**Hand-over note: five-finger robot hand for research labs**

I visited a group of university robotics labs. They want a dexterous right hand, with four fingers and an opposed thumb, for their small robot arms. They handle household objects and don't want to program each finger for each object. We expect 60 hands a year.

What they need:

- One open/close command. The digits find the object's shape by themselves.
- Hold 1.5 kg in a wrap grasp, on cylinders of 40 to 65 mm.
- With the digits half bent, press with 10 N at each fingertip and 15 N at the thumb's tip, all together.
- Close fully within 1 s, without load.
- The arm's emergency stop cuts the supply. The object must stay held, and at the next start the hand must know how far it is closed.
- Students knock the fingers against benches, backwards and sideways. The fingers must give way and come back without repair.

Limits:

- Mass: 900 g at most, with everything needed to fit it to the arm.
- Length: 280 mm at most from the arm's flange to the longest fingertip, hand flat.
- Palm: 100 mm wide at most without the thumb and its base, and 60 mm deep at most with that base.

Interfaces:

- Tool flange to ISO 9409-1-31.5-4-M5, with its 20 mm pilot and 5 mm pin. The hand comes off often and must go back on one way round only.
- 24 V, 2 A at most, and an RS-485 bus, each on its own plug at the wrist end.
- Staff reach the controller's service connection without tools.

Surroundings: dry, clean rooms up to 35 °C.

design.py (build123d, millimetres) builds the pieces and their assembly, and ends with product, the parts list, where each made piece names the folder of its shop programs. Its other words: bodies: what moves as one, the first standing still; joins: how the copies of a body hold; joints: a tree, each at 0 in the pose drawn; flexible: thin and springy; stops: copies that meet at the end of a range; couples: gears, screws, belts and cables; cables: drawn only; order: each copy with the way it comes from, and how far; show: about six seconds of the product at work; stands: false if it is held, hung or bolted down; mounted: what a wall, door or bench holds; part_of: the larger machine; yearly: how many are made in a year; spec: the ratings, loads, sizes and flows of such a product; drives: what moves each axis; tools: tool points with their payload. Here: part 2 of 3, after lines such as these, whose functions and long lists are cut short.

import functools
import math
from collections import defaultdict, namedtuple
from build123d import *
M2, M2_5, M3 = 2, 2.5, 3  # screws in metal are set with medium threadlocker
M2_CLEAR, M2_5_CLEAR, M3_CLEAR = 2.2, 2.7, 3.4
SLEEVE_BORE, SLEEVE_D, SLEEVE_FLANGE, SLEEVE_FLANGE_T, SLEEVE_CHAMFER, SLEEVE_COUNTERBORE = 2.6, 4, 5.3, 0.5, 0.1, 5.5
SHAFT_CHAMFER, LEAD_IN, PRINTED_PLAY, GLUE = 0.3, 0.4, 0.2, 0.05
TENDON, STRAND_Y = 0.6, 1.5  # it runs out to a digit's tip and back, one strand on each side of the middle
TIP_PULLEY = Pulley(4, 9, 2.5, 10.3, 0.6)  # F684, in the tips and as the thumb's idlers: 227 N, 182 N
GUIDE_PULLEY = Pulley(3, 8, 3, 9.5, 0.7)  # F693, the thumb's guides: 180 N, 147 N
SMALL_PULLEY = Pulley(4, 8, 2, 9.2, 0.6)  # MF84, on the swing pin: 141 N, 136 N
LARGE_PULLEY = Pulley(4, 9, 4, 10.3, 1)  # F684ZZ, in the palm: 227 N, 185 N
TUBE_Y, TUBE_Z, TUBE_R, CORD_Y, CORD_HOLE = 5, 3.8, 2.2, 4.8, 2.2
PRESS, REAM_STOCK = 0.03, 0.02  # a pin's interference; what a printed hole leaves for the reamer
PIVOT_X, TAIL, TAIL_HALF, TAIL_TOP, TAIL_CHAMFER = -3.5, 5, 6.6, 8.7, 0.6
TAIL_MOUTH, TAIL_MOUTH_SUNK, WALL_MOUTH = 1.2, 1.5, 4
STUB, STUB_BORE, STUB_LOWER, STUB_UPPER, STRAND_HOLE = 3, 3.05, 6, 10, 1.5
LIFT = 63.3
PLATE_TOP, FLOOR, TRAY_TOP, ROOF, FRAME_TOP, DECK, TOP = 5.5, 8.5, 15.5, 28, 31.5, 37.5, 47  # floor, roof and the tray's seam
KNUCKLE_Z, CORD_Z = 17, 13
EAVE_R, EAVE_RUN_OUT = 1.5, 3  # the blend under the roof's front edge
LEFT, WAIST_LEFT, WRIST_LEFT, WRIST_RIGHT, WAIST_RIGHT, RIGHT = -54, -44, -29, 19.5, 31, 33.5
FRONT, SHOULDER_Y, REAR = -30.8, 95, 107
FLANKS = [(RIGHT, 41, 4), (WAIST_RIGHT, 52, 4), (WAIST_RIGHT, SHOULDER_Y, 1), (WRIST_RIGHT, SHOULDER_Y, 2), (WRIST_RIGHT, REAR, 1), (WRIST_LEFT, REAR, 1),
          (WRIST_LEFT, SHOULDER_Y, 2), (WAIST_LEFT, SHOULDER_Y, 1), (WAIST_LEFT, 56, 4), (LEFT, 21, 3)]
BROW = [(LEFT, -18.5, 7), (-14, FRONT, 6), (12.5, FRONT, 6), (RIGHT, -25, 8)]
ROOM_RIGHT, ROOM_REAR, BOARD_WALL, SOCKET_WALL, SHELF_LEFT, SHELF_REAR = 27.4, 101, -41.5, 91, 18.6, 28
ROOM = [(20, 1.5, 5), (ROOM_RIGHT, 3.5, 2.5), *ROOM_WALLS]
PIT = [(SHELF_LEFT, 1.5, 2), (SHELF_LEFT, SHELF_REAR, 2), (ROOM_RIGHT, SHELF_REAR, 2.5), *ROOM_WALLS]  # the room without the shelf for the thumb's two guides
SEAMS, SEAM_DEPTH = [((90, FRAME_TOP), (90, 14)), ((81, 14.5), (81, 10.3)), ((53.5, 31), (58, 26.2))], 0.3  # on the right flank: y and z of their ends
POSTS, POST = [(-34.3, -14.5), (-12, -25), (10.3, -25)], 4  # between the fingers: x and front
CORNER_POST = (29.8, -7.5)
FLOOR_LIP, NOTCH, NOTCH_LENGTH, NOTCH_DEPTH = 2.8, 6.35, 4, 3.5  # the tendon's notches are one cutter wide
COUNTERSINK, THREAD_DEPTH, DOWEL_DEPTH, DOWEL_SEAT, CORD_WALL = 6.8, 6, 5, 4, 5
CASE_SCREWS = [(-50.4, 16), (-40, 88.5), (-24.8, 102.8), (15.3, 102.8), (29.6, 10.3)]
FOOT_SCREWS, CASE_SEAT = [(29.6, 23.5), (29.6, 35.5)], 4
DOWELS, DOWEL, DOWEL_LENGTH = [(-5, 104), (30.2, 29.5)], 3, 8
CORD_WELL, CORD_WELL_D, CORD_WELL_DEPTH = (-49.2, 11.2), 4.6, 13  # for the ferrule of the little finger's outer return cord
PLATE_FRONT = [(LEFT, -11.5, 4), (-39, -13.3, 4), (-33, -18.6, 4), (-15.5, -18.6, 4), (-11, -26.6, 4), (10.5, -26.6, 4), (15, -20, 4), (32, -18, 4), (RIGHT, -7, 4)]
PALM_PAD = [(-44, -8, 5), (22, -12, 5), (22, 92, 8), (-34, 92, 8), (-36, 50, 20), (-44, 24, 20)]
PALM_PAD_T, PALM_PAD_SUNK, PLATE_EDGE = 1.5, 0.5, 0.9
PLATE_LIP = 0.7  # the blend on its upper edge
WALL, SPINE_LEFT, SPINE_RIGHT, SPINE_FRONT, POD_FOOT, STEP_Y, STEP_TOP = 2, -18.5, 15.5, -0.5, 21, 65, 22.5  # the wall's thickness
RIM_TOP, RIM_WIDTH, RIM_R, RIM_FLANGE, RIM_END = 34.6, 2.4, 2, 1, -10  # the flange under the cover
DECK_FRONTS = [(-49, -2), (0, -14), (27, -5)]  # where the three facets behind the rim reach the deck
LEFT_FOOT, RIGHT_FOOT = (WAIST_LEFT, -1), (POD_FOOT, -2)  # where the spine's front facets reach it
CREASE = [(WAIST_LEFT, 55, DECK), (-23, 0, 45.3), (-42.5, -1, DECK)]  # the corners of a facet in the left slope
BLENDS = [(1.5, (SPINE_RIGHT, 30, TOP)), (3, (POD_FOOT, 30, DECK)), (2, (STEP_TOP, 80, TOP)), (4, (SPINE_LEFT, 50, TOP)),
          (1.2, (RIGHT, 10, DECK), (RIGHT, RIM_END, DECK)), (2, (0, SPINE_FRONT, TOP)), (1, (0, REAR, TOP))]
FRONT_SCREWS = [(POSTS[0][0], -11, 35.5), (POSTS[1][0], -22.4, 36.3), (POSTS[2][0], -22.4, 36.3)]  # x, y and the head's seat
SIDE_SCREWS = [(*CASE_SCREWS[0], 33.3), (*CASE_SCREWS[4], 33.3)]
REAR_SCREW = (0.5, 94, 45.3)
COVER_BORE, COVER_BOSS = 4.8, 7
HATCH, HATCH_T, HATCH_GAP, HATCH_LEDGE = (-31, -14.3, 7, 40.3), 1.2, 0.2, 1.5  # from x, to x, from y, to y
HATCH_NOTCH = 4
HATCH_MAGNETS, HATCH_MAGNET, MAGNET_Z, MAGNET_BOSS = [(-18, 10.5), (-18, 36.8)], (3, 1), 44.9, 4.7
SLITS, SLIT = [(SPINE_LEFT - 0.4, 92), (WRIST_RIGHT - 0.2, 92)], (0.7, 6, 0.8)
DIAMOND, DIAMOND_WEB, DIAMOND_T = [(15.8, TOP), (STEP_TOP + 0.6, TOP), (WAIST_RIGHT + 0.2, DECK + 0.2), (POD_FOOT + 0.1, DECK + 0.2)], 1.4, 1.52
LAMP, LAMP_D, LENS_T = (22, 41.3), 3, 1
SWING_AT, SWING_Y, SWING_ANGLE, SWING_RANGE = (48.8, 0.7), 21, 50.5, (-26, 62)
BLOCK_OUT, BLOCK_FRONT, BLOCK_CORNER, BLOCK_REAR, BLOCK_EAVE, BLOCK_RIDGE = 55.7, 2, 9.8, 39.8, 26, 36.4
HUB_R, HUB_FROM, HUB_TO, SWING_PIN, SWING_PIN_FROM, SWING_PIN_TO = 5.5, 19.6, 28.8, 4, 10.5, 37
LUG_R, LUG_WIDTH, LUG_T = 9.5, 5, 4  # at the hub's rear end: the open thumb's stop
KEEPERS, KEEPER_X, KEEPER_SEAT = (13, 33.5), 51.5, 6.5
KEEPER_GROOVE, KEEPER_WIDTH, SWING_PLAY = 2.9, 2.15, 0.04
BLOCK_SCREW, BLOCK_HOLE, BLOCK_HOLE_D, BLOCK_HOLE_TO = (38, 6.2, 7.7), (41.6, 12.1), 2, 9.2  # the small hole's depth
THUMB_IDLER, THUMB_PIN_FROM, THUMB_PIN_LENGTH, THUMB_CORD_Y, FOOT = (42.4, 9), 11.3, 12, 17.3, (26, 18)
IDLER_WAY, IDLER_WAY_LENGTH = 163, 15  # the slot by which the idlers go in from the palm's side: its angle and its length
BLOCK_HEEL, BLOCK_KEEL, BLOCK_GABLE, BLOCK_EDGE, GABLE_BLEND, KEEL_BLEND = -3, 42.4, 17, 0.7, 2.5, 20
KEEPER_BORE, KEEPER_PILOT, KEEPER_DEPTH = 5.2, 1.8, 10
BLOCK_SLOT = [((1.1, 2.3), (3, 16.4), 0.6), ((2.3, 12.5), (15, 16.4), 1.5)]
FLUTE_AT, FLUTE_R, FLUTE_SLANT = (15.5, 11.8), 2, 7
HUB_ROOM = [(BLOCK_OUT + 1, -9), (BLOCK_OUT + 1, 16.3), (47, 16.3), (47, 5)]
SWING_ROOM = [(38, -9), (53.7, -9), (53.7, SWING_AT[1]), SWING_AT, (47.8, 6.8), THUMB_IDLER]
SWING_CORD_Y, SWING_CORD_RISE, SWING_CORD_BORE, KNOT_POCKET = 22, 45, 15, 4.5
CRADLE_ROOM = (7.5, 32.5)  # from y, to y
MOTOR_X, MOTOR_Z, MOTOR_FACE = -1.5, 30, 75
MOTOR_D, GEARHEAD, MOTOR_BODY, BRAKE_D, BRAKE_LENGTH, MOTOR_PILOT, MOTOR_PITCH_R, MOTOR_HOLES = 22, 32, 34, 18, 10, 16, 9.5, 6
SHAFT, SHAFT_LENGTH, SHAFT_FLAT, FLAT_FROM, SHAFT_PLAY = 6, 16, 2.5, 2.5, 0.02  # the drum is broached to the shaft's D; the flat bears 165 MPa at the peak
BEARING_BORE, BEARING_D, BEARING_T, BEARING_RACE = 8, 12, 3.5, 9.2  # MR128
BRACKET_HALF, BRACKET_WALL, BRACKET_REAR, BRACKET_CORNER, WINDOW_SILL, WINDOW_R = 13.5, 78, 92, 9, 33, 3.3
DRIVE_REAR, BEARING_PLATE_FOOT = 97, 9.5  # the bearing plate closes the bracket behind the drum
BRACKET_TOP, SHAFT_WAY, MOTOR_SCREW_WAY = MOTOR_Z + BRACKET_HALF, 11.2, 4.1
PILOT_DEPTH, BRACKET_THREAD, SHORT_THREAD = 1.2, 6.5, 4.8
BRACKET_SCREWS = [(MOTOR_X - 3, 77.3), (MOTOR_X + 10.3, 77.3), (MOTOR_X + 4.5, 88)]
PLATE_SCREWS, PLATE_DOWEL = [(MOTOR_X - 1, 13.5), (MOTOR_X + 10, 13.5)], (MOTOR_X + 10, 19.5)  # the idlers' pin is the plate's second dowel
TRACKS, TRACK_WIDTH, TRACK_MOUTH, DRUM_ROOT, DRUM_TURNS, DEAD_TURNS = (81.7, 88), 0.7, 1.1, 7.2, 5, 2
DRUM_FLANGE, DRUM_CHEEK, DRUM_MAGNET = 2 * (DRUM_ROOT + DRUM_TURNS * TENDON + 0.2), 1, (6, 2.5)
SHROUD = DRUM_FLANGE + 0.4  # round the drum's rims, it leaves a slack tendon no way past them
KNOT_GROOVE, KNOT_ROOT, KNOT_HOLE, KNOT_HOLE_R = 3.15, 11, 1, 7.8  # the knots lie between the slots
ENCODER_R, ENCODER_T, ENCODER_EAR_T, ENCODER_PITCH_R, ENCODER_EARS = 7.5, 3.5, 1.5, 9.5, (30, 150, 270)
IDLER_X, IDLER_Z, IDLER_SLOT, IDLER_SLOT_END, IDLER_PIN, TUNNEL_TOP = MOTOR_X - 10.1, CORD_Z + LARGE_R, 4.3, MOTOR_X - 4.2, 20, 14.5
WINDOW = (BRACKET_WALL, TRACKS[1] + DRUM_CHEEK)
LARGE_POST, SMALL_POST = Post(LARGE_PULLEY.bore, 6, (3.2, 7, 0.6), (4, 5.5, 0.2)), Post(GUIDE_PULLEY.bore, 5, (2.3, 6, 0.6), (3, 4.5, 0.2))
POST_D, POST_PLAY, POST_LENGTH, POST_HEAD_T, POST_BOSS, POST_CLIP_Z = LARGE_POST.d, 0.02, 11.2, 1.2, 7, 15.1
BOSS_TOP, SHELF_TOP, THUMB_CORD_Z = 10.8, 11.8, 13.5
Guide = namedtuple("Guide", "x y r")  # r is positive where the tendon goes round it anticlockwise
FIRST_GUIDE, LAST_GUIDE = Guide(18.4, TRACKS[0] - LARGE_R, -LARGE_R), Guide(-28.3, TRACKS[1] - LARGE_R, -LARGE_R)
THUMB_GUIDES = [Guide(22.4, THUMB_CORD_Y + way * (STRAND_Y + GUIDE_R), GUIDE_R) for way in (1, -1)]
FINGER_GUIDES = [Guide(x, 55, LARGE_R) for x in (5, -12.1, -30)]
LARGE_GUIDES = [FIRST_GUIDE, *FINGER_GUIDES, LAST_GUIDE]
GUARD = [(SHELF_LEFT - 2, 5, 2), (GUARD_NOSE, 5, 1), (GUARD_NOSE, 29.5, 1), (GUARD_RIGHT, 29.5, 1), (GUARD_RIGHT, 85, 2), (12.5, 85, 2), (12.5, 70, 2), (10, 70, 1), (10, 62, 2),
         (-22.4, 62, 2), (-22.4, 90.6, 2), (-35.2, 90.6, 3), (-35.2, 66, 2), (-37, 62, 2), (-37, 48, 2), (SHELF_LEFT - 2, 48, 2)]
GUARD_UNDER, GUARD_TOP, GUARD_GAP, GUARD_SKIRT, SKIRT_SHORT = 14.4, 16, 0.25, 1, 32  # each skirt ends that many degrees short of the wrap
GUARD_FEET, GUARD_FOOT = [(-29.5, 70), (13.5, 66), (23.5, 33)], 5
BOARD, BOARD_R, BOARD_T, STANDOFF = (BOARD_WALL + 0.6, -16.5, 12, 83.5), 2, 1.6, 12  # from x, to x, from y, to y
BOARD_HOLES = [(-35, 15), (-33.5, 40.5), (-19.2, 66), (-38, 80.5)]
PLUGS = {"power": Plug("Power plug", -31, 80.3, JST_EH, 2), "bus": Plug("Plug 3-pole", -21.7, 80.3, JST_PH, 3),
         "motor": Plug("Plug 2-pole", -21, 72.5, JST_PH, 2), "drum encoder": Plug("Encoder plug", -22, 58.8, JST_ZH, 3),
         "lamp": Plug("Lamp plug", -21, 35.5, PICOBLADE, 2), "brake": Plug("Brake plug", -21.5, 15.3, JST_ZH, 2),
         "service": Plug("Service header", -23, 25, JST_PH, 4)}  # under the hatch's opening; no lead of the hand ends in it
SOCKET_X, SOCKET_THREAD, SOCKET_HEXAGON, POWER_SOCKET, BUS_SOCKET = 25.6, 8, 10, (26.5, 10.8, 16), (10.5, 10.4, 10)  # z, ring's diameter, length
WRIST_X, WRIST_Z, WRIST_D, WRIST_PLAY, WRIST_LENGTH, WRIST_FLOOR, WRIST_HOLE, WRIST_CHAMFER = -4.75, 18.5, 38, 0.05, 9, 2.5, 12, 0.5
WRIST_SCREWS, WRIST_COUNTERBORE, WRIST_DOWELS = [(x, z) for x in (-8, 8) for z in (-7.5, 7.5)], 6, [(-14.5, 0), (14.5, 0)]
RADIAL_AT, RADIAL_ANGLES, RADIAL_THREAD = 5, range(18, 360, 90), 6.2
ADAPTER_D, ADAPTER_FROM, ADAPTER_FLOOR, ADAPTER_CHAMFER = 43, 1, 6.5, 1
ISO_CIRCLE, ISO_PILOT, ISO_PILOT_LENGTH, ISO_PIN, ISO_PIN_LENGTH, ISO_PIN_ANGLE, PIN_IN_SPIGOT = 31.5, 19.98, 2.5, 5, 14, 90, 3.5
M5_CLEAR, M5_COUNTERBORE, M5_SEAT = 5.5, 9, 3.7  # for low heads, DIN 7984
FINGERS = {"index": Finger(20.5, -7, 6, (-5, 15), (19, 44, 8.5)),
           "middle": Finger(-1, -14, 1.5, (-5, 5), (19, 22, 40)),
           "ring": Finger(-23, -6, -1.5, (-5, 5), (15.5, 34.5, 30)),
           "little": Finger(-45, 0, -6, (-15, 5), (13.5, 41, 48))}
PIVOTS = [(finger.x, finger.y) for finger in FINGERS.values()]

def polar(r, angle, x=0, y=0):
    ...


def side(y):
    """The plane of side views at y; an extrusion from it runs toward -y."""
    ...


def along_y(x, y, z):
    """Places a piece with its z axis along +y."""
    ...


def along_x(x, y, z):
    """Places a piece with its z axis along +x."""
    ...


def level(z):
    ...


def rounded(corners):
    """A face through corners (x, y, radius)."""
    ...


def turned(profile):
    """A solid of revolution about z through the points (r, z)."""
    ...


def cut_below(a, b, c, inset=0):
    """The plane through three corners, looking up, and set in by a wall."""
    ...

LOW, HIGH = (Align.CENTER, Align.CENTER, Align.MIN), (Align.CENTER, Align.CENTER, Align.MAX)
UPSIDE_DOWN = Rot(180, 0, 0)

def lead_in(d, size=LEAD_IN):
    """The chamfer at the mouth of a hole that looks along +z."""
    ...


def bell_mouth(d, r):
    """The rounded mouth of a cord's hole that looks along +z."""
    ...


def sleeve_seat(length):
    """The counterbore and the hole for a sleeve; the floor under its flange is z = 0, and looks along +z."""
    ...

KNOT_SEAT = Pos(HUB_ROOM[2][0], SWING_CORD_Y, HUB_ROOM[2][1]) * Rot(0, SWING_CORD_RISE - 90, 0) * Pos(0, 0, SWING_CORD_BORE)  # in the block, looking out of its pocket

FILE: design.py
def make_thumb_block():
    (x, z), r = SWING_AT, BLOCK_OUT - SWING_AT[0]
    slant = Vector(BLOCK_OUT - RIGHT, BLOCK_CORNER - BLOCK_FRONT, 0)
    face = Plane((RIGHT, BLOCK_FRONT, 0), x_dir=slant, z_dir=(slant.Y, -slant.X, 0))
    gable = cut_below((RIGHT, BLOCK_FRONT, BLOCK_EAVE), (BLOCK_OUT, BLOCK_CORNER, BLOCK_EAVE), (RIGHT, BLOCK_GABLE, BLOCK_RIDGE))
    with BuildPart() as block:
        with BuildSketch(side(BLOCK_REAR)):
            with BuildLine():
                FilletPolyline((x, z - r), (BLOCK_KEEL, z - r), (RIGHT, BLOCK_HEEL), radius=KEEL_BLEND)
                Polyline((RIGHT, BLOCK_HEEL), (RIGHT, BLOCK_RIDGE), (BLOCK_OUT, BLOCK_EAVE), (BLOCK_OUT, z))
                RadiusArc((BLOCK_OUT, z), (x, z - r), r)
            make_face()
        extrude(amount=BLOCK_REAR)
        for plane in (face, gable):
            split(bisect_by=plane, keep=Keep.BOTTOM)
        fillet(min(block.edges(), key=lambda edge: edge.distance_to((RIGHT, (BLOCK_FRONT + BLOCK_GABLE) / 2, (BLOCK_EAVE + BLOCK_RIDGE) / 2))), GABLE_BLEND)
        fillet([edge for edge in block.edges() if edge.center().X > RIGHT + GABLE_BLEND + 1 and edge.center().Z > z + 1], BLOCK_EDGE)
        # The foot under the tray
        with BuildSketch(side(BLOCK_REAR)):
            Polygon((FOOT[0], 0), (RIGHT, BLOCK_HEEL), (RIGHT, PLATE_TOP), (FOOT[0], PLATE_TOP), align=None)
        extrude(amount=BLOCK_REAR - FOOT[1])
        # Room for the root's cradle at the end of the swing, for its hub and the pulleys
        with BuildSketch(side(CRADLE_ROOM[1])):
            with BuildLine():
                end = -SWING_ANGLE - SWING_RANGE[1] - 2
                touch, under = polar(r, end, x, z), HUB_ROOM[0][1]
                Polyline(touch, polar(x - RIGHT + 1, end - 90, *touch), (RIGHT - 3, under), (x, under), (x, z - r))
                RadiusArc((x, z - r), touch, r)
            make_face()
        extrude(amount=CRADLE_ROOM[1] - CRADLE_ROOM[0], mode=Mode.SUBTRACT)
        opened, shut = (-SWING_ANGLE - end for end in SWING_RANGE)
        with BuildSketch(side(HUB_TO + PRINTED_PLAY)):
            heel = polar(HUB_R, shut - 90, x, z)  # the shut thumb's stop, on which the hub's arm lies
            Polygon(*HUB_ROOM, heel, polar(2 * r, shut, *heel), align=None)
            with Locations(SWING_AT):
                Circle(HUB_R + 0.3)
        extrude(amount=HUB_TO - HUB_FROM + 2 * PRINTED_PLAY, mode=Mode.SUBTRACT)
        with BuildSketch(side(HUB_TO + PRINTED_PLAY)):
            with Locations(Location(SWING_AT, opened) * Location((0, -LUG_WIDTH / 2))):  # the open thumb's stop, which the lug meets
                Rectangle(3 * LUG_R, 2 * LUG_R, align=(Align.CENTER, Align.MIN))
            with Locations(SWING_AT):
                Circle(LUG_R + 0.6, mode=Mode.INTERSECT)
        extrude(amount=LUG_T + 2 * PRINTED_PLAY, mode=Mode.SUBTRACT)
        with BuildSketch(side(THUMB_CORD_Y)):
            with Locations(SWING_AT):
                Circle(SMALL_PULLEY.flange / 2 + GUARD_GAP)
            Polygon(*SWING_ROOM, align=None)
        extrude(amount=SMALL_PULLEY.width + PRINTED_PLAY, both=True, mode=Mode.SUBTRACT)
        with BuildSketch(side(THUMB_CORD_Y)):
            with Locations(polar(IDLER_WAY_LENGTH / 2, IDLER_WAY, *THUMB_IDLER)):
                SlotCenterToCenter(IDLER_WAY_LENGTH, TIP_PULLEY.flange + 2 * GUARD_GAP, rotation=IDLER_WAY)
        extrude(amount=TIP_PULLEY.width + PRINTED_PLAY, both=True, mode=Mode.SUBTRACT)
        # The swing cord's bore, and the pocket for its knot
        with Locations(KNOT_SEAT):
            Cylinder(CORD_HOLE / 2, SWING_CORD_BORE + CORD_HOLE, align=HIGH, mode=Mode.SUBTRACT)
            Cylinder(KNOT_POCKET / 2, 2 * KNOT_POCKET, align=LOW, mode=Mode.SUBTRACT)
        # Holes for the two pins and the five screws
        with Locations(along_y(x, 0, z)):
            Hole(SWING_PIN / 2)
            Cylinder(SWING_PIN / 2 + 0.5, SWING_PIN_FROM, align=LOW, mode=Mode.SUBTRACT)
        with Locations(along_y(THUMB_IDLER[0], BLOCK_REAR, THUMB_IDLER[1])):
            Cylinder((TIP_PULLEY.bore - PRESS - REAM_STOCK) / 2, BLOCK_REAR - THUMB_PIN_FROM, align=HIGH, mode=Mode.SUBTRACT)
            Cylinder(TIP_PULLEY.bore / 2 + PRINTED_PLAY, BLOCK_REAR - HUB_TO + LUG_T, align=HIGH, mode=Mode.SUBTRACT)
        with Locations(*[(KEEPER_X, y, KEEPER_SEAT) for y in KEEPERS]):
            Cylinder(KEEPER_BORE / 2, BLOCK_RIDGE, align=LOW, mode=Mode.SUBTRACT)
            Hole(KEEPER_PILOT / 2, KEEPER_DEPTH)
        for at, length in ((along_x(*BLOCK_SCREW), BLOCK_SCREW[0] - RIGHT), *[(Pos(*at, CASE_SEAT) * UPSIDE_DOWN, PLATE_TOP - CASE_SEAT) for at in FOOT_SCREWS]):
            add(at * sleeve_seat(length), mode=Mode.SUBTRACT)
        # The small hole, the slot and the flute on its front
        with Locations(along_y(BLOCK_HOLE[0], 0, BLOCK_HOLE[1])):
            Cylinder(BLOCK_HOLE_D / 2, BLOCK_HOLE_TO, align=LOW, mode=Mode.SUBTRACT)
        for (start, end), (foot, top), depth in BLOCK_SLOT:
            with BuildSketch(face):
                with Locations((start, foot)):
                    Rectangle(end - start, top - foot, align=Align.MIN)
            extrude(amount=-depth, mode=Mode.SUBTRACT)
        with Locations(face * Location((*FLUTE_AT, FLUTE_R), (0, 90 + FLUTE_SLANT, 0))):
            Cylinder(FLUTE_R, slant.length - FLUTE_AT[0] + 1, align=LOW, mode=Mode.SUBTRACT)
    return block.part


def make_swing_pin():
    """The two keeper screws pass through its grooves."""
    with BuildPart() as pin:
        Cylinder((SWING_PIN - SWING_PLAY) / 2, SWING_PIN_TO - SWING_PIN_FROM, align=LOW)
        chamfer(pin.edges().filter_by(GeomType.CIRCLE), SHAFT_CHAMFER)
        with BuildSketch(Plane.XZ):
            with Locations(*[(KEEPER_GROOVE / 2, y - SWING_PIN_FROM) for y in KEEPERS]):
                Rectangle(1, KEEPER_WIDTH, align=(Align.MIN, Align.CENTER))
        revolve(axis=Axis.Z, mode=Mode.SUBTRACT)
    return pin.part


# ================================================================ Palm
def on_finger(finger, back, across, turn=0):
    """A point of the palm's plan, behind a finger's pivot and toward the thumb."""
    angle = finger.fan + turn
    return polar(across, angle, *polar(back, angle + 90, finger.x, finger.y))


def bay_wall(finger, x):
    """The y at x of the wall behind a knuckle, which its tail meets at both ends of the spread."""
    middle, half = sum(finger.spread) / 2, math.radians(finger.spread[1] - finger.spread[0]) / 2
    x0, y0 = on_finger(finger, TAIL * math.cos(half) + (TAIL_HALF - TAIL_CHAMFER) * math.sin(half), 0, middle)
    return y0 + (x - x0) * math.tan(math.radians(finger.fan + middle))


def walls_outline(floor=False):
    """Round the palm's walls, with a bay for each knuckle and the posts between them; or round the floor, which reaches under the pivots."""
    edges = [LEFT, *[x + way * POST / 2 for x, _ in POSTS for way in (-1, 1)], CORNER_POST[0]]
    corners = []
    for k, finger in enumerate(reversed(FINGERS.values())):
        for x in edges[2 * k:2 * k + 2]:
            corners.append((x, finger.y - FLOOR_LIP, 1.6) if floor else (x, bay_wall(finger, x), 2))
        if k < len(POSTS):
            corners += [(x, POSTS[k][1], 1.8) for x in edges[2 * k + 1:2 * k + 3]]
    if floor:
        return rounded([*corners[:-1], (RIGHT, corners[-1][1], 1.5), *FLANKS])
    return rounded([*corners, (*CORNER_POST, 1.5), (RIGHT, CORNER_POST[1], 1.5), *FLANKS])


def mouth(name, hand):
    """Where a strand leaves a knuckle's tail: on the thumb's side (hand is 1) or on the other (-1)."""
    return Guide(*on_finger(FINGERS[name], TAIL, hand * STRAND_Y), 0)


# The tendon's runs in the palm, from the drum by the thumb and the four fingers back to the drum
RUNS = [[Guide(IDLER_X, TRACKS[0], 0), FIRST_GUIDE, THUMB_GUIDES[0], Guide(RIGHT, THUMB_CORD_Y + STRAND_Y, 0)],
        [Guide(RIGHT, THUMB_CORD_Y - STRAND_Y, 0), THUMB_GUIDES[1], mouth("index", 1)],
        *[[mouth(left, -1), guide, mouth(entered, 1)] for left, guide, entered in zip(FINGERS, FINGER_GUIDES, list(FINGERS)[1:])],
        [mouth("little", -1), LAST_GUIDE, Guide(IDLER_X, TRACKS[1], 0)]]


def wraps(run):
    """Each guide between a run's ends, with the angles round it at which the tendon arrives and leaves."""
    headings = [math.degrees(math.atan2(b.y - a.y, b.x - a.x) - math.asin((b.r - a.r) / math.dist(a[:2], b[:2]))) for a, b in zip(run, run[1:])]
    for guide, arrives, leaves in zip(run[1:], headings, headings[1:]):
        sense = math.copysign(1, guide.r)
        yield guide, arrives - 90 * sense, arrives - 90 * sense + sense * ((leaves - arrives) * sense % 360)


NOTCHES = [*[(on_finger(finger, TAIL + 2.5, 0), finger.fan + 90) for finger in FINGERS.values()], (((RIGHT + ROOM_RIGHT) / 2, THUMB_CORD_Y), 0)]
POST_PLACES = {LARGE_POST: [guide[:2] for guide in LARGE_GUIDES], SMALL_POST: [guide[:2] for guide in THUMB_GUIDES]}


def seams():
    """The V-grooves on the right flank."""
    with BuildPart() as grooves:
        for ends in SEAMS:
            start, end = (Vector(WAIST_RIGHT, *at) for at in ends)
            with BuildSketch(Plane(start, x_dir=(1, 0, 0), z_dir=end - start)):
                Polygon((0, -SEAM_DEPTH), (0, SEAM_DEPTH), (-SEAM_DEPTH, 0), align=None)
            extrude(amount=(end - start).length)
            with Locations(along_x(*start), along_x(*end)):
                Cone(0, SEAM_DEPTH, SEAM_DEPTH, align=HIGH)
    return grooves.part


def make_tray():
    """The palm's lower half: it carries the tendon's guides, the drive, the board and the lower knuckle pivots."""
    with BuildPart() as tray:
        extrude(level(PLATE_TOP) * walls_outline(floor=True), FLOOR - PLATE_TOP)
        extrude(level(FLOOR) * (walls_outline() - rounded(PIT)), SHELF_TOP - FLOOR)
        extrude(level(SHELF_TOP) * (walls_outline() - rounded(ROOM)), TRAY_TOP - SHELF_TOP)
        with Locations(*[(guide.x, guide.y, FLOOR) for guide in LARGE_GUIDES]):
            Cylinder(POST_BOSS / 2, BOSS_TOP - FLOOR, align=LOW)
        with BuildSketch(level(TRAY_TOP)):
            for at, heading in NOTCHES:
                with Locations(at):
                    SlotCenterToCenter(NOTCH_LENGTH, NOTCH, rotation=heading)
        extrude(amount=-NOTCH_DEPTH, mode=Mode.SUBTRACT)
        for places, d in ((PIVOTS, STUB - PRESS), (CASE_SCREWS + FOOT_SCREWS, M2_5_CLEAR), *[(places, post.d) for post, places in POST_PLACES.items()], (BOARD_HOLES + GUARD_FEET, M2)):
            with Locations(*[(*at, PLATE_TOP) for at in places]):
                Cylinder(d / 2, TRAY_TOP - PLATE_TOP, align=LOW, mode=Mode.SUBTRACT)
        with Locations(*[(*at, TRAY_TOP) for at in DOWELS]):
            Hole((DOWEL - PRESS) / 2, DOWEL_SEAT)
            add(lead_in(DOWEL - PRESS, SHAFT_CHAMFER), mode=Mode.SUBTRACT)
        with Locations(*[(*at, FLOOR) for at in PIVOTS]):
            add(lead_in(STUB - PRESS, SHAFT_CHAMFER), mode=Mode.SUBTRACT)
        for post, places in POST_PLACES.items():
            with Locations(*[Pos(*at, PLATE_TOP) * UPSIDE_DOWN for at in places]):
                add(lead_in(post.d, SHAFT_CHAMFER), mode=Mode.SUBTRACT)
        with Locations(*[Pos(*at, PLATE_TOP) * UPSIDE_DOWN for at in BRACKET_SCREWS]):
            CounterSinkHole(M3_CLEAR / 2, COUNTERSINK / 2, FLOOR - PLATE_TOP, 90)
        for at, d, depth in side_holes(PLATE_TOP, TRAY_TOP):
            with Locations(at):
                Cylinder(d / 2, depth, align=HIGH, mode=Mode.SUBTRACT)
        add(seams(), mode=Mode.SUBTRACT)
    return tray.part


def make_cord_guard():
    """A lid round the guides' outer rings, with a skirt behind each: a slack tendon can leave neither upward nor outward."""
    with BuildPart() as guard:
        extrude(level(GUARD_UNDER) * rounded(GUARD), GUARD_TOP - GUARD_UNDER)
        for guide, *angles in [wrap for run in RUNS for wrap in wraps(run)]:
            pulley, seat = (LARGE_PULLEY, BOSS_TOP) if guide in LARGE_GUIDES else (GUIDE_PULLEY, SHELF_TOP)
            with BuildSketch(level(GUARD_UNDER)):
                with BuildLine():
                    CenterArc(guide[:2], (pulley.flange + GUARD_SKIRT) / 2 + GUARD_GAP, min(angles) + SKIRT_SHORT, max(angles) - min(angles) - 2 * SKIRT_SHORT)
                trace(line_width=GUARD_SKIRT)
            extrude(amount=GUARD_UNDER - seat - PRINTED_PLAY, dir=(0, 0, -1))
            with Locations((guide.x, guide.y, GUARD_UNDER)):
                Cylinder(pulley.d / 2 + GUARD_GAP, GUARD_TOP - GUARD_UNDER, align=LOW, mode=Mode.SUBTRACT)
        with Locations(*[(*at, FLOOR) for at in GUARD_FEET]):
            Cylinder(GUARD_FOOT / 2, GUARD_TOP - FLOOR, align=LOW)
            Hole(M2_CLEAR / 2 + 0.05)
    return guard.part


def side_holes(low, high):
    """The tapped holes in the palm's walls between two levels: each one's mouth, looking out, its thread and its depth."""
    holes = [(along_y(WRIST_X + x, REAR, WRIST_Z + z), M3, REAR - ROOM_REAR + 1) for x, z in WRIST_SCREWS]
    holes += [(along_y(SOCKET_X, SHOULDER_Y, socket[0]), SOCKET_THREAD, 5) for socket in (POWER_SOCKET, BUS_SOCKET)]
    holes += [(along_x(RIGHT, *BLOCK_SCREW[1:]), M2_5, THREAD_DEPTH - 0.3)]
    return [hole for hole in holes if low < hole[0].position.Z < high]


def cord_hole(finger, across):
    """A return cord's hole in the back wall of a finger's bay; it looks toward the finger."""
    x = on_finger(finger, TAIL + 0.5, across)[0]
    return along_y(x, bay_wall(finger, x), KNUCKLE_Z + TUBE_Z) * UPSIDE_DOWN


def cord_holes():
    return [cord_hole(finger, across) for finger in FINGERS.values() for across in (-CORD_Y, CORD_Y)]

def eave():
    """What the blend takes from the roof's lower edge, along the knuckles; it runs out at the rim's ends."""
    with BuildPart() as corner:
        extrude(level(ROOF) * brow_band(EAVE_R + 1), EAVE_R)
        with BuildPart(mode=Mode.SUBTRACT) as roof:
            extrude(level(ROOF) * rounded(BROW + [(RIGHT, 0, 3), (LEFT, 0, 3)]), FRAME_TOP - ROOF)
            fillet(roof.edges().group_by(Axis.Z)[0], EAVE_R)
        with Locations((LEFT - EAVE_RUN_OUT / 2, RIM_END, ROOF + EAVE_R), (RIGHT + EAVE_RUN_OUT / 2, RIM_END, ROOF + EAVE_R)):
            add(bell_mouth(EAVE_RUN_OUT, EAVE_R).moved(Pos(0, 0, -EAVE_R) * UPSIDE_DOWN))
    return corner.part


TOP_THREADS = [screw[:2] for screw in FRONT_SCREWS + SIDE_SCREWS]
WRIST = along_y(WRIST_X, REAR, WRIST_Z)


def make_frame():
    """The palm's upper half, with the roof that holds the upper knuckle pivots."""
    with BuildPart() as frame:
        extrude(level(TRAY_TOP) * walls_outline(), ROOF - TRAY_TOP)
        extrude(level(ROOF) * rounded(BROW + FLANKS), FRAME_TOP - ROOF)
        extrude(level(TRAY_TOP) * rounded(ROOM), FRAME_TOP - TRAY_TOP, mode=Mode.SUBTRACT)
        with Locations(*[(*at, ROOF) for at in PIVOTS]):
            Cylinder((STUB - PRESS) / 2, FRAME_TOP - ROOF, align=LOW, mode=Mode.SUBTRACT)
        for places, d, depth in ((CASE_SCREWS + FOOT_SCREWS, M2_5, THREAD_DEPTH), (DOWELS, DOWEL + PRESS, DOWEL_DEPTH)):
            with Locations(*[(*at, TRAY_TOP) for at in places]):
                Cylinder(d / 2, depth, align=LOW, mode=Mode.SUBTRACT)
        with Locations(*[Pos(*at, TRAY_TOP) * UPSIDE_DOWN for at in DOWELS]):
            add(lead_in(DOWEL + PRESS, SHAFT_CHAMFER), mode=Mode.SUBTRACT)
        with Locations(*[(*at, FRAME_TOP) for at in PIVOTS]):
            add(lead_in(STUB - PRESS, SHAFT_CHAMFER), mode=Mode.SUBTRACT)
        with Locations(*[WRIST * Pos(at) for at in WRIST_DOWELS]):
            Cylinder((DOWEL - PRESS) / 2, DOWEL_SEAT, align=HIGH, mode=Mode.SUBTRACT)
            add(lead_in(DOWEL - PRESS, SHAFT_CHAMFER), mode=Mode.SUBTRACT)
        with Locations(*[(*at, FRAME_TOP) for at in TOP_THREADS]):
            Cylinder(M2 / 2, THREAD_DEPTH, align=HIGH, mode=Mode.SUBTRACT)
        for at, d, depth in side_holes(TRAY_TOP, FRAME_TOP):
            with Locations(at):
                Cylinder(d / 2, depth, align=HIGH, mode=Mode.SUBTRACT)
        with Locations((*CORD_WELL, FRAME_TOP)):
            Hole(CORD_WELL_D / 2, CORD_WELL_DEPTH)
        with Locations(*cord_holes()):
            Cylinder(CORD_HOLE / 2, 2 * CORD_WALL, mode=Mode.SUBTRACT)
            add(turned([(0, -WALL_MOUTH / 2), (WALL_MOUTH / 2 + 1, 1), (0, 1)]), mode=Mode.SUBTRACT)
        add(eave(), mode=Mode.SUBTRACT)
        add(seams(), mode=Mode.SUBTRACT)
    return frame.part


def make_palm_plate():
    """Closes the palm from below; the guides' pins have their heads in its pockets."""
    with BuildPart() as plate:
        extrude(rounded(PLATE_FRONT + FLANKS), PLATE_TOP)
        fillet(plate.edges().group_by(Axis.Z)[0], PLATE_EDGE)
        fillet(plate.edges().group_by(Axis.Z)[-1], PLATE_LIP)
        with Locations((FOOT[0] - PRINTED_PLAY, FOOT[1] - PRINTED_PLAY, 0)):
            Box(RIGHT - FOOT[0] + 1, BLOCK_REAR - FOOT[1] + 2 * PRINTED_PLAY, PLATE_TOP, align=Align.MIN, mode=Mode.SUBTRACT)
        extrude(rounded(PALM_PAD), PALM_PAD_SUNK, mode=Mode.SUBTRACT)
        for post, places in POST_PLACES.items():
            with Locations(*[(*at, PLATE_TOP) for at in places]):
                Hole(post.head / 2 + 2 * PRINTED_PLAY, POST_HEAD_T + PRINTED_PLAY)
        with Locations(*[Pos(*at, CASE_SEAT) * UPSIDE_DOWN for at in CASE_SCREWS]):
            add(sleeve_seat(PLATE_TOP - CASE_SEAT), mode=Mode.SUBTRACT)
    return plate.part


def sleeve(length):
    """Its flange holds the printed piece and takes the screw's head; its foot, at z = -length, stands on the tray."""
    with BuildPart() as bush:
        Cylinder(SLEEVE_D / 2, length, align=HIGH)
        chamfer(bush.edges().group_by(Axis.Z)[0], SLEEVE_CHAMFER)
        Cylinder(SLEEVE_FLANGE / 2, SLEEVE_FLANGE_T, align=LOW)
        Hole(SLEEVE_BORE / 2)
    return bush.part


def make_case_sleeve():
    return sleeve(PLATE_TOP - CASE_SEAT)


def make_block_sleeve():
    return sleeve(BLOCK_SCREW[0] - RIGHT)


def make_palm_pad():
    with BuildPart() as pad:
        with BuildSketch():
            add(rounded(PALM_PAD))
            offset(amount=-0.3)
        extrude(amount=PALM_PAD_T)
    return pad.part


def radial_holes(d):
    """The mouths of the wrist's four radial holes on that diameter, looking out."""
    return [Rot(0, 0, angle) * along_x(d / 2, 0, RADIAL_AT) for angle in RADIAL_ANGLES]


def pin_slot():
    """In the spigot's end, for the adapter's pin; it opens to the rim."""
    with BuildSketch() as slot:
        with Locations(polar(ISO_CIRCLE / 2 + ISO_PIN / 2, ISO_PIN_ANGLE)):
            SlotCenterToCenter(ISO_PIN + 1, ISO_PIN + WRIST_PLAY, rotation=ISO_PIN_ANGLE)
    return slot.sketch


def make_wrist_flange():
    """The spigot for the adapter's cup."""
    with BuildPart() as flange:
        Cylinder((WRIST_D - WRIST_PLAY) / 2, WRIST_LENGTH, align=LOW)
        chamfer(flange.edges().group_by(Axis.Z)[-1], WRIST_CHAMFER)
        Hole(WRIST_HOLE / 2)
        with Locations(*[(*at, WRIST_LENGTH) for at in WRIST_SCREWS]):
            CounterBoreHole(M3_CLEAR / 2, WRIST_COUNTERBORE / 2, WRIST_LENGTH - WRIST_FLOOR)
        with Locations(*[Pos(at) * UPSIDE_DOWN for at in WRIST_DOWELS]):
            Hole((DOWEL + PRESS) / 2, DOWEL_DEPTH)
            add(lead_in(DOWEL + PRESS, SHAFT_CHAMFER), mode=Mode.SUBTRACT)
        extrude(level(WRIST_LENGTH) * pin_slot(), -PIN_IN_SPIGOT - 0.5, mode=Mode.SUBTRACT)
        with Locations(*radial_holes(WRIST_D)):
            Cylinder(M3 / 2, RADIAL_THREAD, align=HIGH, mode=Mode.SUBTRACT)
    return flange.part


ADAPTER_FACE = WRIST_LENGTH + ADAPTER_FLOOR
ISO_PIN_AT, ISO_SCREWS = polar(ISO_CIRCLE / 2, ISO_PIN_ANGLE), [polar(ISO_CIRCLE / 2, ISO_PIN_ANGLE + 45 + 90 * k) for k in range(4)]


def make_arm_adapter():
    """A cup that is screwed to the arm's tool flange before the hand goes in."""
    with BuildPart() as adapter:
        with Locations((0, 0, ADAPTER_FROM)):
            Cylinder(ADAPTER_D / 2, ADAPTER_FACE - ADAPTER_FROM, align=LOW)
        chamfer(adapter.edges().group_by(Axis.Z)[-1], ADAPTER_CHAMFER)
        with Locations((0, 0, ADAPTER_FACE)):
            Cylinder(ISO_PILOT / 2, ISO_PILOT_LENGTH, align=LOW)
        chamfer(adapter.edges().group_by(Axis.Z)[-1], WRIST_CHAMFER)
        with Locations(Pos(0, 0, ADAPTER_FROM) * UPSIDE_DOWN):
            CounterBoreHole(WRIST_HOLE / 2, WRIST_D / 2, WRIST_LENGTH - ADAPTER_FROM)
            add(lead_in(WRIST_D, WRIST_CHAMFER), mode=Mode.SUBTRACT)
        with Locations(*[Pos(*at, ADAPTER_FROM) * UPSIDE_DOWN for at in ISO_SCREWS]):
            CounterBoreHole(M5_CLEAR / 2, M5_COUNTERBORE / 2, WRIST_LENGTH + M5_SEAT - ADAPTER_FROM)
        with Locations((*ISO_PIN_AT, ADAPTER_FACE)):
            Hole((ISO_PIN - PRESS) / 2)
            add(lead_in(ISO_PIN - PRESS, SHAFT_CHAMFER), mode=Mode.SUBTRACT)
        with Locations(*radial_holes(ADAPTER_D)):
            CounterSinkHole(M3_CLEAR / 2, COUNTERSINK / 2, ADAPTER_D - WRIST_D, 90)
    return adapter.part


# ================================================================ Back cover
@functools.cache
def cover_skin(inset=0):
    """The faceted back as one solid: a deck, the spine over the motor, and the wider part behind the step. With inset, what lies that far inside it."""
    left, right = (SPINE_LEFT, SPINE_FRONT, TOP), (SPINE_RIGHT, SPINE_FRONT, TOP)
    left_foot, right_foot = (*LEFT_FOOT, DECK), (*RIGHT_FOOT, DECK)
    brow = [(x, y, RIM_TOP - 0.3) for x, y, _ in BROW]
    left_slope, right_slope = (left, (SPINE_LEFT, REAR, TOP), left_foot), (right, (SPINE_RIGHT, REAR, TOP), right_foot)
    # Each lump: its height, its facets by three corners, and the step in front of it
    lumps = [(DECK, [(brow[k], brow[k + 1], (*at, DECK)) for k, at in enumerate(DECK_FRONTS)], []),
             (TOP, [(left, right, brow[1]), left_slope, CREASE, (left, left_foot, brow[1]), right_slope, (right, right_foot, brow[2])], []),
             (TOP, [left_slope, ((STEP_TOP, STEP_Y, TOP), (STEP_TOP, REAR, TOP), (WAIST_RIGHT, STEP_Y, DECK))], [Plane.XZ.offset(-STEP_Y - inset)])]
    with BuildSketch(level(FRAME_TOP - inset)) as plan:
        add(rounded(BROW + FLANKS))
        if inset:
            offset(amount=-inset)
    with BuildPart() as skin:
        for height, facets, steps in lumps:
            with BuildPart():
                extrude(plan.sketch, height - FRAME_TOP)
                for plane in [cut_below(*corners, inset) for corners in facets] + steps:
                    split(bisect_by=plane, keep=Keep.BOTTOM)
        for radius, *points in [] if inset else BLENDS:
            fillet([min(skin.edges(), key=lambda edge: edge.distance_to(at)) for at in points], radius)
    return skin.part


def brow_band(width):
    """The strip of that width inside the front edge, round both corners."""
    with BuildSketch() as band:
        add(rounded(BROW + FLANKS))
        offset(amount=-width, mode=Mode.SUBTRACT)
        split(bisect_by=Plane.XZ.offset(-RIM_END), keep=Keep.TOP)
    return band.sketch


def rim_flange(play=0):
    """The rim's foot, which reaches in round the three front screws."""
    ears = [(x, y + 3.5 + play, 3) for x, y, _ in FRONT_SCREWS]
    with BuildSketch() as flange:
        add(rounded(BROW + FLANKS))
        add(rounded([(LEFT - 5, FRONT - 5, 1), (RIGHT + 5, FRONT - 5, 1), (RIGHT + 5, RIM_END + play, 1), (RIGHT - 6 - play, RIM_END + play, 1), (RIGHT - 7 - play, ears[2][1], 3), (ears[1][0] - 2, ears[1][1], 6),
                     (ears[0][0] + 2, ears[0][1], 6), (ears[0][0] - 5, ears[0][1], 6), (LEFT + 7, RIM_END + play, 6), (LEFT - 5, RIM_END + play, 1)]), mode=Mode.INTERSECT)
    return flange.sketch


def make_rim():
    """The bright bumper along the knuckles."""
    with BuildPart() as rim:
        extrude(level(FRAME_TOP) * rounded(BROW + [(RIGHT, 0, 3), (LEFT, 0, 3)]), RIM_TOP - FRAME_TOP)
        fillet(rim.edges().group_by(Axis.Z)[-1], RIM_R)
        extrude(level(FRAME_TOP) * rim_flange(), RIM_TOP - FRAME_TOP, mode=Mode.INTERSECT)
        with BuildSketch(level(RIM_TOP)):
            add(rounded(BROW + FLANKS))
            offset(amount=-RIM_WIDTH)
        extrude(amount=FRAME_TOP + RIM_FLANGE - RIM_TOP, mode=Mode.SUBTRACT)
        with Locations(*[(x, y, RIM_TOP) for x, y, _ in FRONT_SCREWS]):
            Hole(M2_CLEAR / 2)
    return rim.part


def hatch_outline(inset=0):
    with BuildSketch() as outline:
        with Locations((HATCH[0] + inset, HATCH[2] + inset)):
            Rectangle(HATCH[1] - HATCH[0] - 2 * inset, HATCH[3] - HATCH[2] - 2 * inset, align=Align.MIN)
    return outline.sketch


def make_cover():
    with BuildPart() as cover:
        add(cover_skin())
        with BuildPart(mode=Mode.SUBTRACT):
            add(cover_skin(WALL))
            # Bosses for the screws, the hatch's ledge and magnets, and the wall behind the rim stay standing
            with Locations(*[(x, y, FRAME_TOP - WALL) for x, y, _ in FRONT_SCREWS + SIDE_SCREWS], (*REAR_SCREW[:2], BRACKET_TOP)):
                Cylinder(COVER_BOSS / 2, TOP, align=LOW, mode=Mode.SUBTRACT)
            with BuildPart(mode=Mode.SUBTRACT):
                extrude(level(FRAME_TOP) * hatch_outline(-WALL), TOP - FRAME_TOP)
                add(cover_skin(HATCH_T + 1.6), mode=Mode.SUBTRACT)
            with Locations(*[(*at, MAGNET_Z - WALL) for at in HATCH_MAGNETS]):
                Box(COVER_BOSS, COVER_BOSS, 2 * WALL, align=LOW, mode=Mode.SUBTRACT)
            extrude(level(FRAME_TOP) * brow_band(RIM_WIDTH + WALL), DECK - FRAME_TOP, mode=Mode.SUBTRACT)
        # Rebate for the rim
        extrude(level(FRAME_TOP) * rim_flange(PRINTED_PLAY), RIM_FLANGE, mode=Mode.SUBTRACT)
        extrude(level(FRAME_TOP) * brow_band(RIM_WIDTH + 0.1), DECK - FRAME_TOP, mode=Mode.SUBTRACT)
        with Locations(*FRONT_SCREWS, *SIDE_SCREWS, REAR_SCREW):
            Cylinder(COVER_BORE / 2, TOP, align=LOW, mode=Mode.SUBTRACT)
            Hole(M2_CLEAR / 2 + 0.05, DECK - FRAME_TOP)
        # The hatch's seat, its opening, and the pockets for its magnets
        with BuildPart(mode=Mode.SUBTRACT):
            extrude(level(FRAME_TOP) * hatch_outline(), TOP - FRAME_TOP)
            add(cover_skin(HATCH_T), mode=Mode.SUBTRACT)
        with BuildSketch(level(DECK)):
            add(hatch_outline(HATCH_LEDGE))
            with Locations(*HATCH_MAGNETS):
                Rectangle(COVER_BOSS, COVER_BOSS, mode=Mode.SUBTRACT)
        extrude(amount=TOP - DECK, mode=Mode.SUBTRACT)
        with Locations(*[(*at, MAGNET_Z) for at in HATCH_MAGNETS]):
            Cylinder(MAGNET_BOSS / 2 + PRINTED_PLAY, WALL, align=LOW, mode=Mode.SUBTRACT)
            Cylinder(HATCH_MAGNET[0] / 2 + GLUE, HATCH_MAGNET[1], align=HIGH, mode=Mode.SUBTRACT)
        with Locations(*[(*at, TOP) for at in SLITS]):
            Box(*SLIT, align=HIGH, mode=Mode.SUBTRACT)
        with Locations(along_y(LAMP[0], STEP_Y, LAMP[1])):
            Cylinder(LAMP_D / 2 + GLUE, WALL + 1, align=LOW, mode=Mode.SUBTRACT)
    return cover.part


def make_hatch():
    """Over the board's service header."""
    with BuildPart() as hatch:
        extrude(level(FRAME_TOP) * hatch_outline(HATCH_GAP), TOP - FRAME_TOP)
        add(cover_skin(), mode=Mode.INTERSECT)
        add(cover_skin(HATCH_T), mode=Mode.SUBTRACT)
        with Locations(*[(*at, MAGNET_Z) for at in HATCH_MAGNETS]):
            Cylinder(MAGNET_BOSS / 2, HATCH_T, align=LOW)
            Cylinder(HATCH_MAGNET[0] / 2 + GLUE, HATCH_MAGNET[1], align=LOW, mode=Mode.SUBTRACT)
        with Locations((HATCH[1], (HATCH[2] + HATCH[3]) / 2, TOP)):
            Hole(HATCH_NOTCH / 2)
    return hatch.part


def diamond_outline(inset=0):
    with BuildSketch() as outline:
        Polygon(*reversed(DIAMOND), align=None)
        if inset:
            offset(amount=-inset, kind=Kind.INTERSECTION)
        fillet(outline.vertices(), 0.4 if inset else 0.8)
    return outline.sketch


def make_diamond_frame():
    with BuildPart() as frame:
        extrude(diamond_outline() - diamond_outline(DIAMOND_WEB), DIAMOND_T)
    return frame.part


def make_lens():
    with BuildPart() as lens:
        extrude(diamond_outline(DIAMOND_WEB + 0.1), LENS_T)
    return lens.part


# ================================================================ Drive
MOTOR_SCREWS = [polar(MOTOR_PITCH_R, angle, MOTOR_X, MOTOR_Z) for angle in (0, 120, 180, 300)]
ENCODER_SCREWS = [polar(ENCODER_PITCH_R, angle, MOTOR_X, MOTOR_Z) for angle in ENCODER_EARS]


def bracket_outline(rear=BRACKET_REAR, foot=FLOOR):
    with BuildSketch(side(rear)) as outline:
        with Locations((MOTOR_X, foot)):
            Rectangle(2 * BRACKET_HALF, BRACKET_TOP - foot, align=(Align.CENTER, Align.MIN))
        fillet(outline.vertices().group_by(Axis.Y)[-1], BRACKET_CORNER)
    return outline.sketch


def bracket_window():
    """Across the bracket's top: the tendon's ends are wound on and knotted through it."""
    with BuildSketch(Plane.YZ.offset(MOTOR_X)) as window:
        with Locations((WINDOW[0], WINDOW_SILL)):
            RectangleRounded(WINDOW[1] - WINDOW[0], TOP - WINDOW_SILL + WINDOW_R, WINDOW_R, align=Align.MIN)
    return window.sketch


def make_bracket():
    """Holds the gearmotor and the two idlers under the drum, and shrouds the drum."""
    with BuildPart() as bracket:
        extrude(bracket_outline(), BRACKET_REAR - MOTOR_FACE)
        extrude(bracket_window(), BRACKET_HALF, both=True, mode=Mode.SUBTRACT)
        # A slot for each idler, and the tunnel by which the first run leaves
        with Locations(*[(IDLER_SLOT_END, y, FLOOR) for y in TRACKS]):
            Box(2 * BRACKET_HALF, IDLER_SLOT, BRACKET_TOP - FLOOR, align=(Align.MAX, Align.CENTER, Align.MIN), mode=Mode.SUBTRACT)
        with Locations((MOTOR_X, TRACKS[0], FLOOR)):
            Box(2 * BRACKET_HALF, IDLER_SLOT, TUNNEL_TOP - FLOOR, align=LOW, mode=Mode.SUBTRACT)
        with Locations(along_y(MOTOR_X, BRACKET_REAR, MOTOR_Z)):
            CounterBoreHole(SHAFT_WAY / 2, SHROUD / 2, BRACKET_REAR - BRACKET_WALL)
        with Locations(along_y(MOTOR_X, MOTOR_FACE, MOTOR_Z) * UPSIDE_DOWN):
            Hole(MOTOR_PILOT / 2, PILOT_DEPTH)
            add(lead_in(MOTOR_PILOT, SHAFT_CHAMFER), mode=Mode.SUBTRACT)
        with Locations(*[along_y(x, BRACKET_REAR, z) for x, z in MOTOR_SCREWS]):
            CounterBoreHole(M2_CLEAR / 2, MOTOR_SCREW_WAY / 2, BRACKET_REAR - BRACKET_WALL)
        with Locations(along_y(IDLER_X, MOTOR_FACE, IDLER_Z) * UPSIDE_DOWN):
            Hole((POST_D - PRESS) / 2)
            add(lead_in(POST_D - PRESS, SHAFT_CHAMFER), mode=Mode.SUBTRACT)
        # The bearing plate's dowel and screws, and the foot's screws
        with Locations(along_y(PLATE_DOWEL[0], BRACKET_REAR, PLATE_DOWEL[1])):
            Hole((DOWEL - PRESS) / 2, DOWEL_SEAT)
            add(lead_in(DOWEL - PRESS, SHAFT_CHAMFER), mode=Mode.SUBTRACT)
        with Locations(*[along_y(x, BRACKET_REAR, z) for x, z in PLATE_SCREWS]):
            Hole(M2_5 / 2, THREAD_DEPTH)
        with Locations(*[(*at, FLOOR) for at in BRACKET_SCREWS]):
            Cylinder(M3 / 2, BRACKET_THREAD, align=LOW, mode=Mode.SUBTRACT)
    return bracket.part


PLATE_PINS = [((IDLER_X, IDLER_Z), POST_D), (PLATE_DOWEL, DOWEL)]


def make_bearing_plate():
    """Holds the drum's bearing and the encoder; takes the cover's rear screw."""
    with BuildPart() as plate:
        extrude(bracket_outline(DRIVE_REAR, BEARING_PLATE_FOOT), DRIVE_REAR - BRACKET_REAR)
        with Locations(along_y(MOTOR_X, DRIVE_REAR, MOTOR_Z)):
            CounterBoreHole(SHAFT_WAY / 2, BEARING_D / 2, BEARING_T)
            add(lead_in(BEARING_D, SHAFT_CHAMFER), mode=Mode.SUBTRACT)
        for (x, z), d in PLATE_PINS:
            with Locations(along_y(x, BRACKET_REAR, z) * UPSIDE_DOWN):
                Hole((d + PRESS) / 2)
                add(lead_in(d + PRESS, SHAFT_CHAMFER), mode=Mode.SUBTRACT)
        for places, d in ((PLATE_SCREWS, M2_5_CLEAR), (ENCODER_SCREWS, M2)):
            with Locations(*[along_y(x, DRIVE_REAR, z) for x, z in places]):
                Hole(d / 2)
        with Locations((*REAR_SCREW[:2], BRACKET_TOP)):
            Hole(M2 / 2, SHORT_THREAD)
    return plate.part


DRUM_FROM, DRUM_BACK = TRACKS[0] - TRACK_WIDTH / 2 - DRUM_CHEEK, TRACKS[1] + TRACK_WIDTH / 2 + DRUM_CHEEK
DRUM_TO, DRUM_SHOULDER, KNOT_Y = DRIVE_REAR - 0.2, DRIVE_REAR - BEARING_T, sum(TRACKS) / 2
# From each face through the foot of a slot into the knots' groove; each one's mouth, looking out
KNOT_HOLES = [Pos(0, KNOT_HOLE_R, DRUM_FROM) * UPSIDE_DOWN, Pos(0, -KNOT_HOLE_R, DRUM_BACK)]
TRACK_VEE = TRACK_MOUTH / 2 / math.tan(math.radians(30))  # the depth of the vee that flares a slot's mouth


def shaft_outline(play=0):
    """The D of the motor's shaft; its flat looks along +x."""
    with BuildSketch() as outline:
        Circle((SHAFT + play) / 2)
        split(bisect_by=Plane.YZ.offset(SHAFT_FLAT + play / 2), keep=Keep.BOTTOM)
    return outline.sketch


def make_drum():
    """Winds both ends of the tendon; the turns that stay on leave a quarter of the pull to their knots. Its z is the hand's y."""
    rim = DRUM_FLANGE / 2
    with BuildPart() as drum:
        with Locations((0, 0, DRUM_FROM)):
            Cylinder(BEARING_BORE / 2, DRUM_TO - DRUM_FROM, align=LOW)
            chamfer(drum.edges().group_by(Axis.Z)[-1], SHAFT_CHAMFER)
            Cylinder(BEARING_RACE / 2, DRUM_SHOULDER - DRUM_FROM, align=LOW)
            Cylinder(rim, DRUM_BACK - DRUM_FROM, align=LOW)
        with BuildSketch(Plane.XZ):
            for y, root, width in (*[(y, DRUM_ROOT, TRACK_WIDTH) for y in TRACKS], (KNOT_Y, KNOT_ROOT / 2, KNOT_GROOVE)):
                with Locations((root, y)):
                    Rectangle(rim, width, align=(Align.MIN, Align.CENTER))
            with Locations(*[(rim, y) for y in TRACKS]):
                Polygon((0, -TRACK_MOUTH / 2), (0, TRACK_MOUTH / 2), (-TRACK_VEE, 0), align=None)
        revolve(axis=Axis.Z, mode=Mode.SUBTRACT)
        extrude(level(DRUM_FROM) * shaft_outline(SHAFT_PLAY), DRUM_TO - DRUM_FROM, mode=Mode.SUBTRACT)
        with Locations((0, 0, DRUM_TO)):
            Hole(DRUM_MAGNET[0] / 2 + GLUE, DRUM_MAGNET[1])
        with Locations(Pos(0, 0, DRUM_FROM) * UPSIDE_DOWN):
            add(lead_in(2 * SHAFT_FLAT, SHAFT / 2 - SHAFT_FLAT + SHAFT_CHAMFER), mode=Mode.SUBTRACT)
        with Locations(*KNOT_HOLES):
            Cylinder(KNOT_HOLE / 2, KNOT_Y - DRUM_FROM, align=HIGH, mode=Mode.SUBTRACT)
    return drum.part


def make_board():
    with BuildPart() as board:
        with BuildSketch():
            with Locations((BOARD[0], BOARD[2])):
                RectangleRounded(BOARD[1] - BOARD[0], BOARD[3] - BOARD[2], BOARD_R, align=Align.MIN)
            with Locations(*BOARD_HOLES):
                Circle(M2_CLEAR / 2, mode=Mode.SUBTRACT)
        extrude(amount=BOARD_T)
    return board.part


# ================================================================ Bought parts
def make_dowel(d, length):
    with BuildPart() as dowel:
        Cylinder(d / 2, length, align=LOW)
        chamfer(dowel.edges().filter_by(GeomType.CIRCLE), d / 10)
    return dowel.part


def make_cap_screw(d, length, head, height):
    with BuildPart() as screw:
        Cylinder(head / 2, height, align=LOW)
        Cylinder(d / 2, length, align=HIGH)
        with BuildSketch(level(height)):
            RegularPolygon(0.38 * d, 6, major_radius=False)
        extrude(amount=-0.55 * height, mode=Mode.SUBTRACT)
    return screw.part


def make_pan_screw(d, length, head, height, slotted=False):
    with BuildPart() as screw:
        Cylinder(head / 2, height, align=LOW)
        fillet(screw.edges().group_by(Axis.Z)[-1], 0.55 * height)
        Cylinder(d / 2, length, align=HIGH)
        with Locations((0, 0, height)):
            if slotted:
                Box(head, d / 4, height, mode=Mode.SUBTRACT)
            else:
                for turn in (0, 90):
                    Box(0.55 * head, 0.4, height, rotation=(0, 0, turn), mode=Mode.SUBTRACT)
    return screw.part


def make_countersunk_screw():
    return turned([(0, 0), (3.36, 0), (1.5, -1.86), (1.5, -8), (0, -8)])


def make_pulley(pulley):
    """A ball bearing, flange down if it has one, with a recess between the rings."""
    inner, outer = (pulley.bore / 2 + share * (pulley.d - pulley.bore) / 2 for share in (0.3, 0.8))
    with BuildPart() as bearing:
        Cylinder(pulley.d / 2, pulley.width, align=LOW)
        if pulley.flange_t:
            Cylinder(pulley.flange / 2, pulley.flange_t, align=LOW)
        Hole(pulley.bore / 2)
        with BuildSketch(Plane.XZ):
            with Locations((inner, 0), (inner, pulley.width)):
                Rectangle(outer - inner, 0.3, align=(Align.MIN, Align.CENTER))
        revolve(axis=Axis.Z, mode=Mode.SUBTRACT)
    return bearing.part


def make_post(size):
    """A headed pin with a groove for its clip; its head bears on z = 0."""
    groove, _, thickness = size.clip
    with BuildPart() as post:
        Cylinder(size.head / 2, POST_HEAD_T, align=HIGH)
        Cylinder((size.d - POST_PLAY) / 2, POST_LENGTH, align=LOW)
        chamfer(post.edges().sort_by(Axis.Z)[-1], SHAFT_CHAMFER)
        with BuildSketch(Plane.XZ):
            with Locations((groove / 2, POST_CLIP_Z - PLATE_TOP)):
                Rectangle(1, thickness + 0.04, align=Align.MIN)
        revolve(axis=Axis.Z, mode=Mode.SUBTRACT)
    return post.part


def make_ring(bore, outside, height):
    """A bearing's ring, a shim, a ferrule or, without a bore, a magnet."""
    return turned([(bore / 2, 0), (outside / 2, 0), (outside / 2, height), (bore / 2, height)])


def make_clip(groove, outside, thickness):
    """Open toward -y."""
    relief, jaw, tab = (outside + groove) / 4.2, 0.43 * groove, 0.47 * groove
    with BuildPart() as clip:
        with BuildSketch():
            Circle(outside / 2)
            Circle(relief, mode=Mode.SUBTRACT)
            with PolarLocations((relief + groove / 2) / 2, 3, start_angle=-20, angular_range=330):
                Rectangle(relief - groove / 2 + 0.4, tab)
            Circle(groove / 2, mode=Mode.SUBTRACT)
            Polygon((-jaw, 0), (-jaw, -tab), (-relief, -outside / 2), (relief, -outside / 2), (jaw, -tab), (jaw, 0), align=None, mode=Mode.SUBTRACT)
        extrude(amount=thickness)
    return clip.part


def make_standoff():
    with BuildPart() as standoff:
        with BuildSketch():
            RegularPolygon(2, 6, major_radius=False, rotation=30)
        extrude(amount=STANDOFF)
        Cylinder(1, 3, align=HIGH)
        with Locations((0, 0, STANDOFF)):
            Hole(1, 5)
    return standoff.part


def make_gearmotor():
    """Gearhead, motor and brake. Its face is z = 0, and its shaft points to -z."""
    r, end, bore = MOTOR_D / 2, GEARHEAD + MOTOR_BODY, SHAFT / 2 + 0.05
    with BuildPart() as motor:
        add(turned([(bore, -1), (MOTOR_PILOT / 2, -1), (MOTOR_PILOT / 2, 0), (r, 0), (r, GEARHEAD - 0.5), (r - 0.5, GEARHEAD), (r, GEARHEAD + 0.5), (r, end), (BRAKE_D / 2, end),
                    (BRAKE_D / 2, end + BRAKE_LENGTH), (0, end + BRAKE_LENGTH), (0, 8), (bore, 8)]))
        with PolarLocations(MOTOR_PITCH_R, MOTOR_HOLES):
            Cylinder(1, 4, align=LOW, mode=Mode.SUBTRACT)
    return motor.part


def make_motor_shaft():
    """It points to +z from the gearhead's face."""
    with BuildPart() as shaft:
        extrude(shaft_outline(), SHAFT_LENGTH)
        with Locations((0, 0, FLAT_FROM)):
            Cylinder(SHAFT / 2, FLAT_FROM + 7.9, align=HIGH)
    return shaft.part


def make_encoder():
    """An absolute angle sensor in a case with three ears; it also keeps the drum's bearing in."""
    with BuildPart() as encoder:
        Cylinder(ENCODER_R, ENCODER_T, align=LOW)
        with BuildSketch():
            for angle in ENCODER_EARS:
                with Locations(polar(ENCODER_PITCH_R - 1.5, -angle)):
                    SlotCenterToCenter(3, 4.4, rotation=-angle)
                with Locations(polar(ENCODER_PITCH_R, -angle)):
                    Circle(1.1, mode=Mode.SUBTRACT)
        extrude(amount=ENCODER_EAR_T)
        Cylinder(SHAFT_WAY / 2, 0.5, align=LOW, mode=Mode.SUBTRACT)
    return encoder.part


def make_socket(ring, length):
    """A round panel socket with a hexagon for the spanner; its shoulder is z = 0."""
    body, neck = ring / 2 - 1.4, SOCKET_THREAD / 2
    with BuildPart() as socket:
        add(turned([(0, -4), (neck, -4), (neck, 0), (neck + 0.4, 0), (neck + 0.4, 2), (body, 2), (body, length - 4), (ring / 2, length - 4), (ring / 2, length), (0, length)]))
        chamfer([e for e in socket.edges().filter_by(GeomType.CIRCLE) if e.radius > body + 1], 0.5)
        with BuildSketch(level(1.2)):
            RegularPolygon(SOCKET_HEXAGON / 2, 6, major_radius=False, rotation=30)
        extrude(amount=2)
        with Locations((0, 0, length)):
            Hole(3.5, 3)
    return socket.part


def make_plug(name):
    """A keyed header with its crimp housing in it."""
    *_, series, poles = PLUGS[name]
    width = series.pitch * (poles - 1) + series.ends
    with BuildPart() as plug:
        Box(width, series.depth, series.header, align=LOW)
        Box(width - 1.4, series.depth - 1.3, series.mated, align=LOW)
        with Locations((0, series.depth / 2 - 0.45, series.header)):
            Box(1.2, 0.8, series.mated - series.header, align=LOW)
    return plug.part


def make_service_header():
    """An empty header, for the service cable's plug."""
    *_, series, poles = PLUGS["service"]
    width = series.pitch * (poles - 1) + series.ends
    with BuildPart() as header:
        Box(width, series.depth, series.header, align=LOW)
        with Locations((0, 0, series.header)):
            Box(width - 1.4, series.depth - 1.3, series.header - 1, align=HIGH, mode=Mode.SUBTRACT)
        with GridLocations(series.pitch, 1, poles, 1):
            Box(0.5, 0.5, series.header - 1, align=LOW)
    return header.part


def make_lamp():
    with BuildPart() as lamp:
        Cylinder(1.9, 1, align=LOW)
        Cylinder(1.5, 5.2, align=LOW)
        fillet(lamp.edges().group_by(Axis.Z)[-1], 1.4)
        Box(3, 0.5, 4, align=HIGH)
    return lamp.part


# ================================================================ Where each copy goes, what it moves with, and in which order
HAND = Pos(0, 0, LIFT)
PLACES, BODIES = defaultdict(list), defaultdict(list, palm=[])
JOINS, JOINTS, COUPLES, STOPS, GROUPS, TOOLS, LOADS = [], [], [], [], [], [], []
X, Y, Z, HERE = Vector(1, 0, 0), Vector(0, 1, 0), Vector(0, 0, 1), Location()


def wound_r(turns):
    """The radius at which the tendon leaves the drum with so many turns on it."""
    return DRUM_ROOT + TENDON * turns
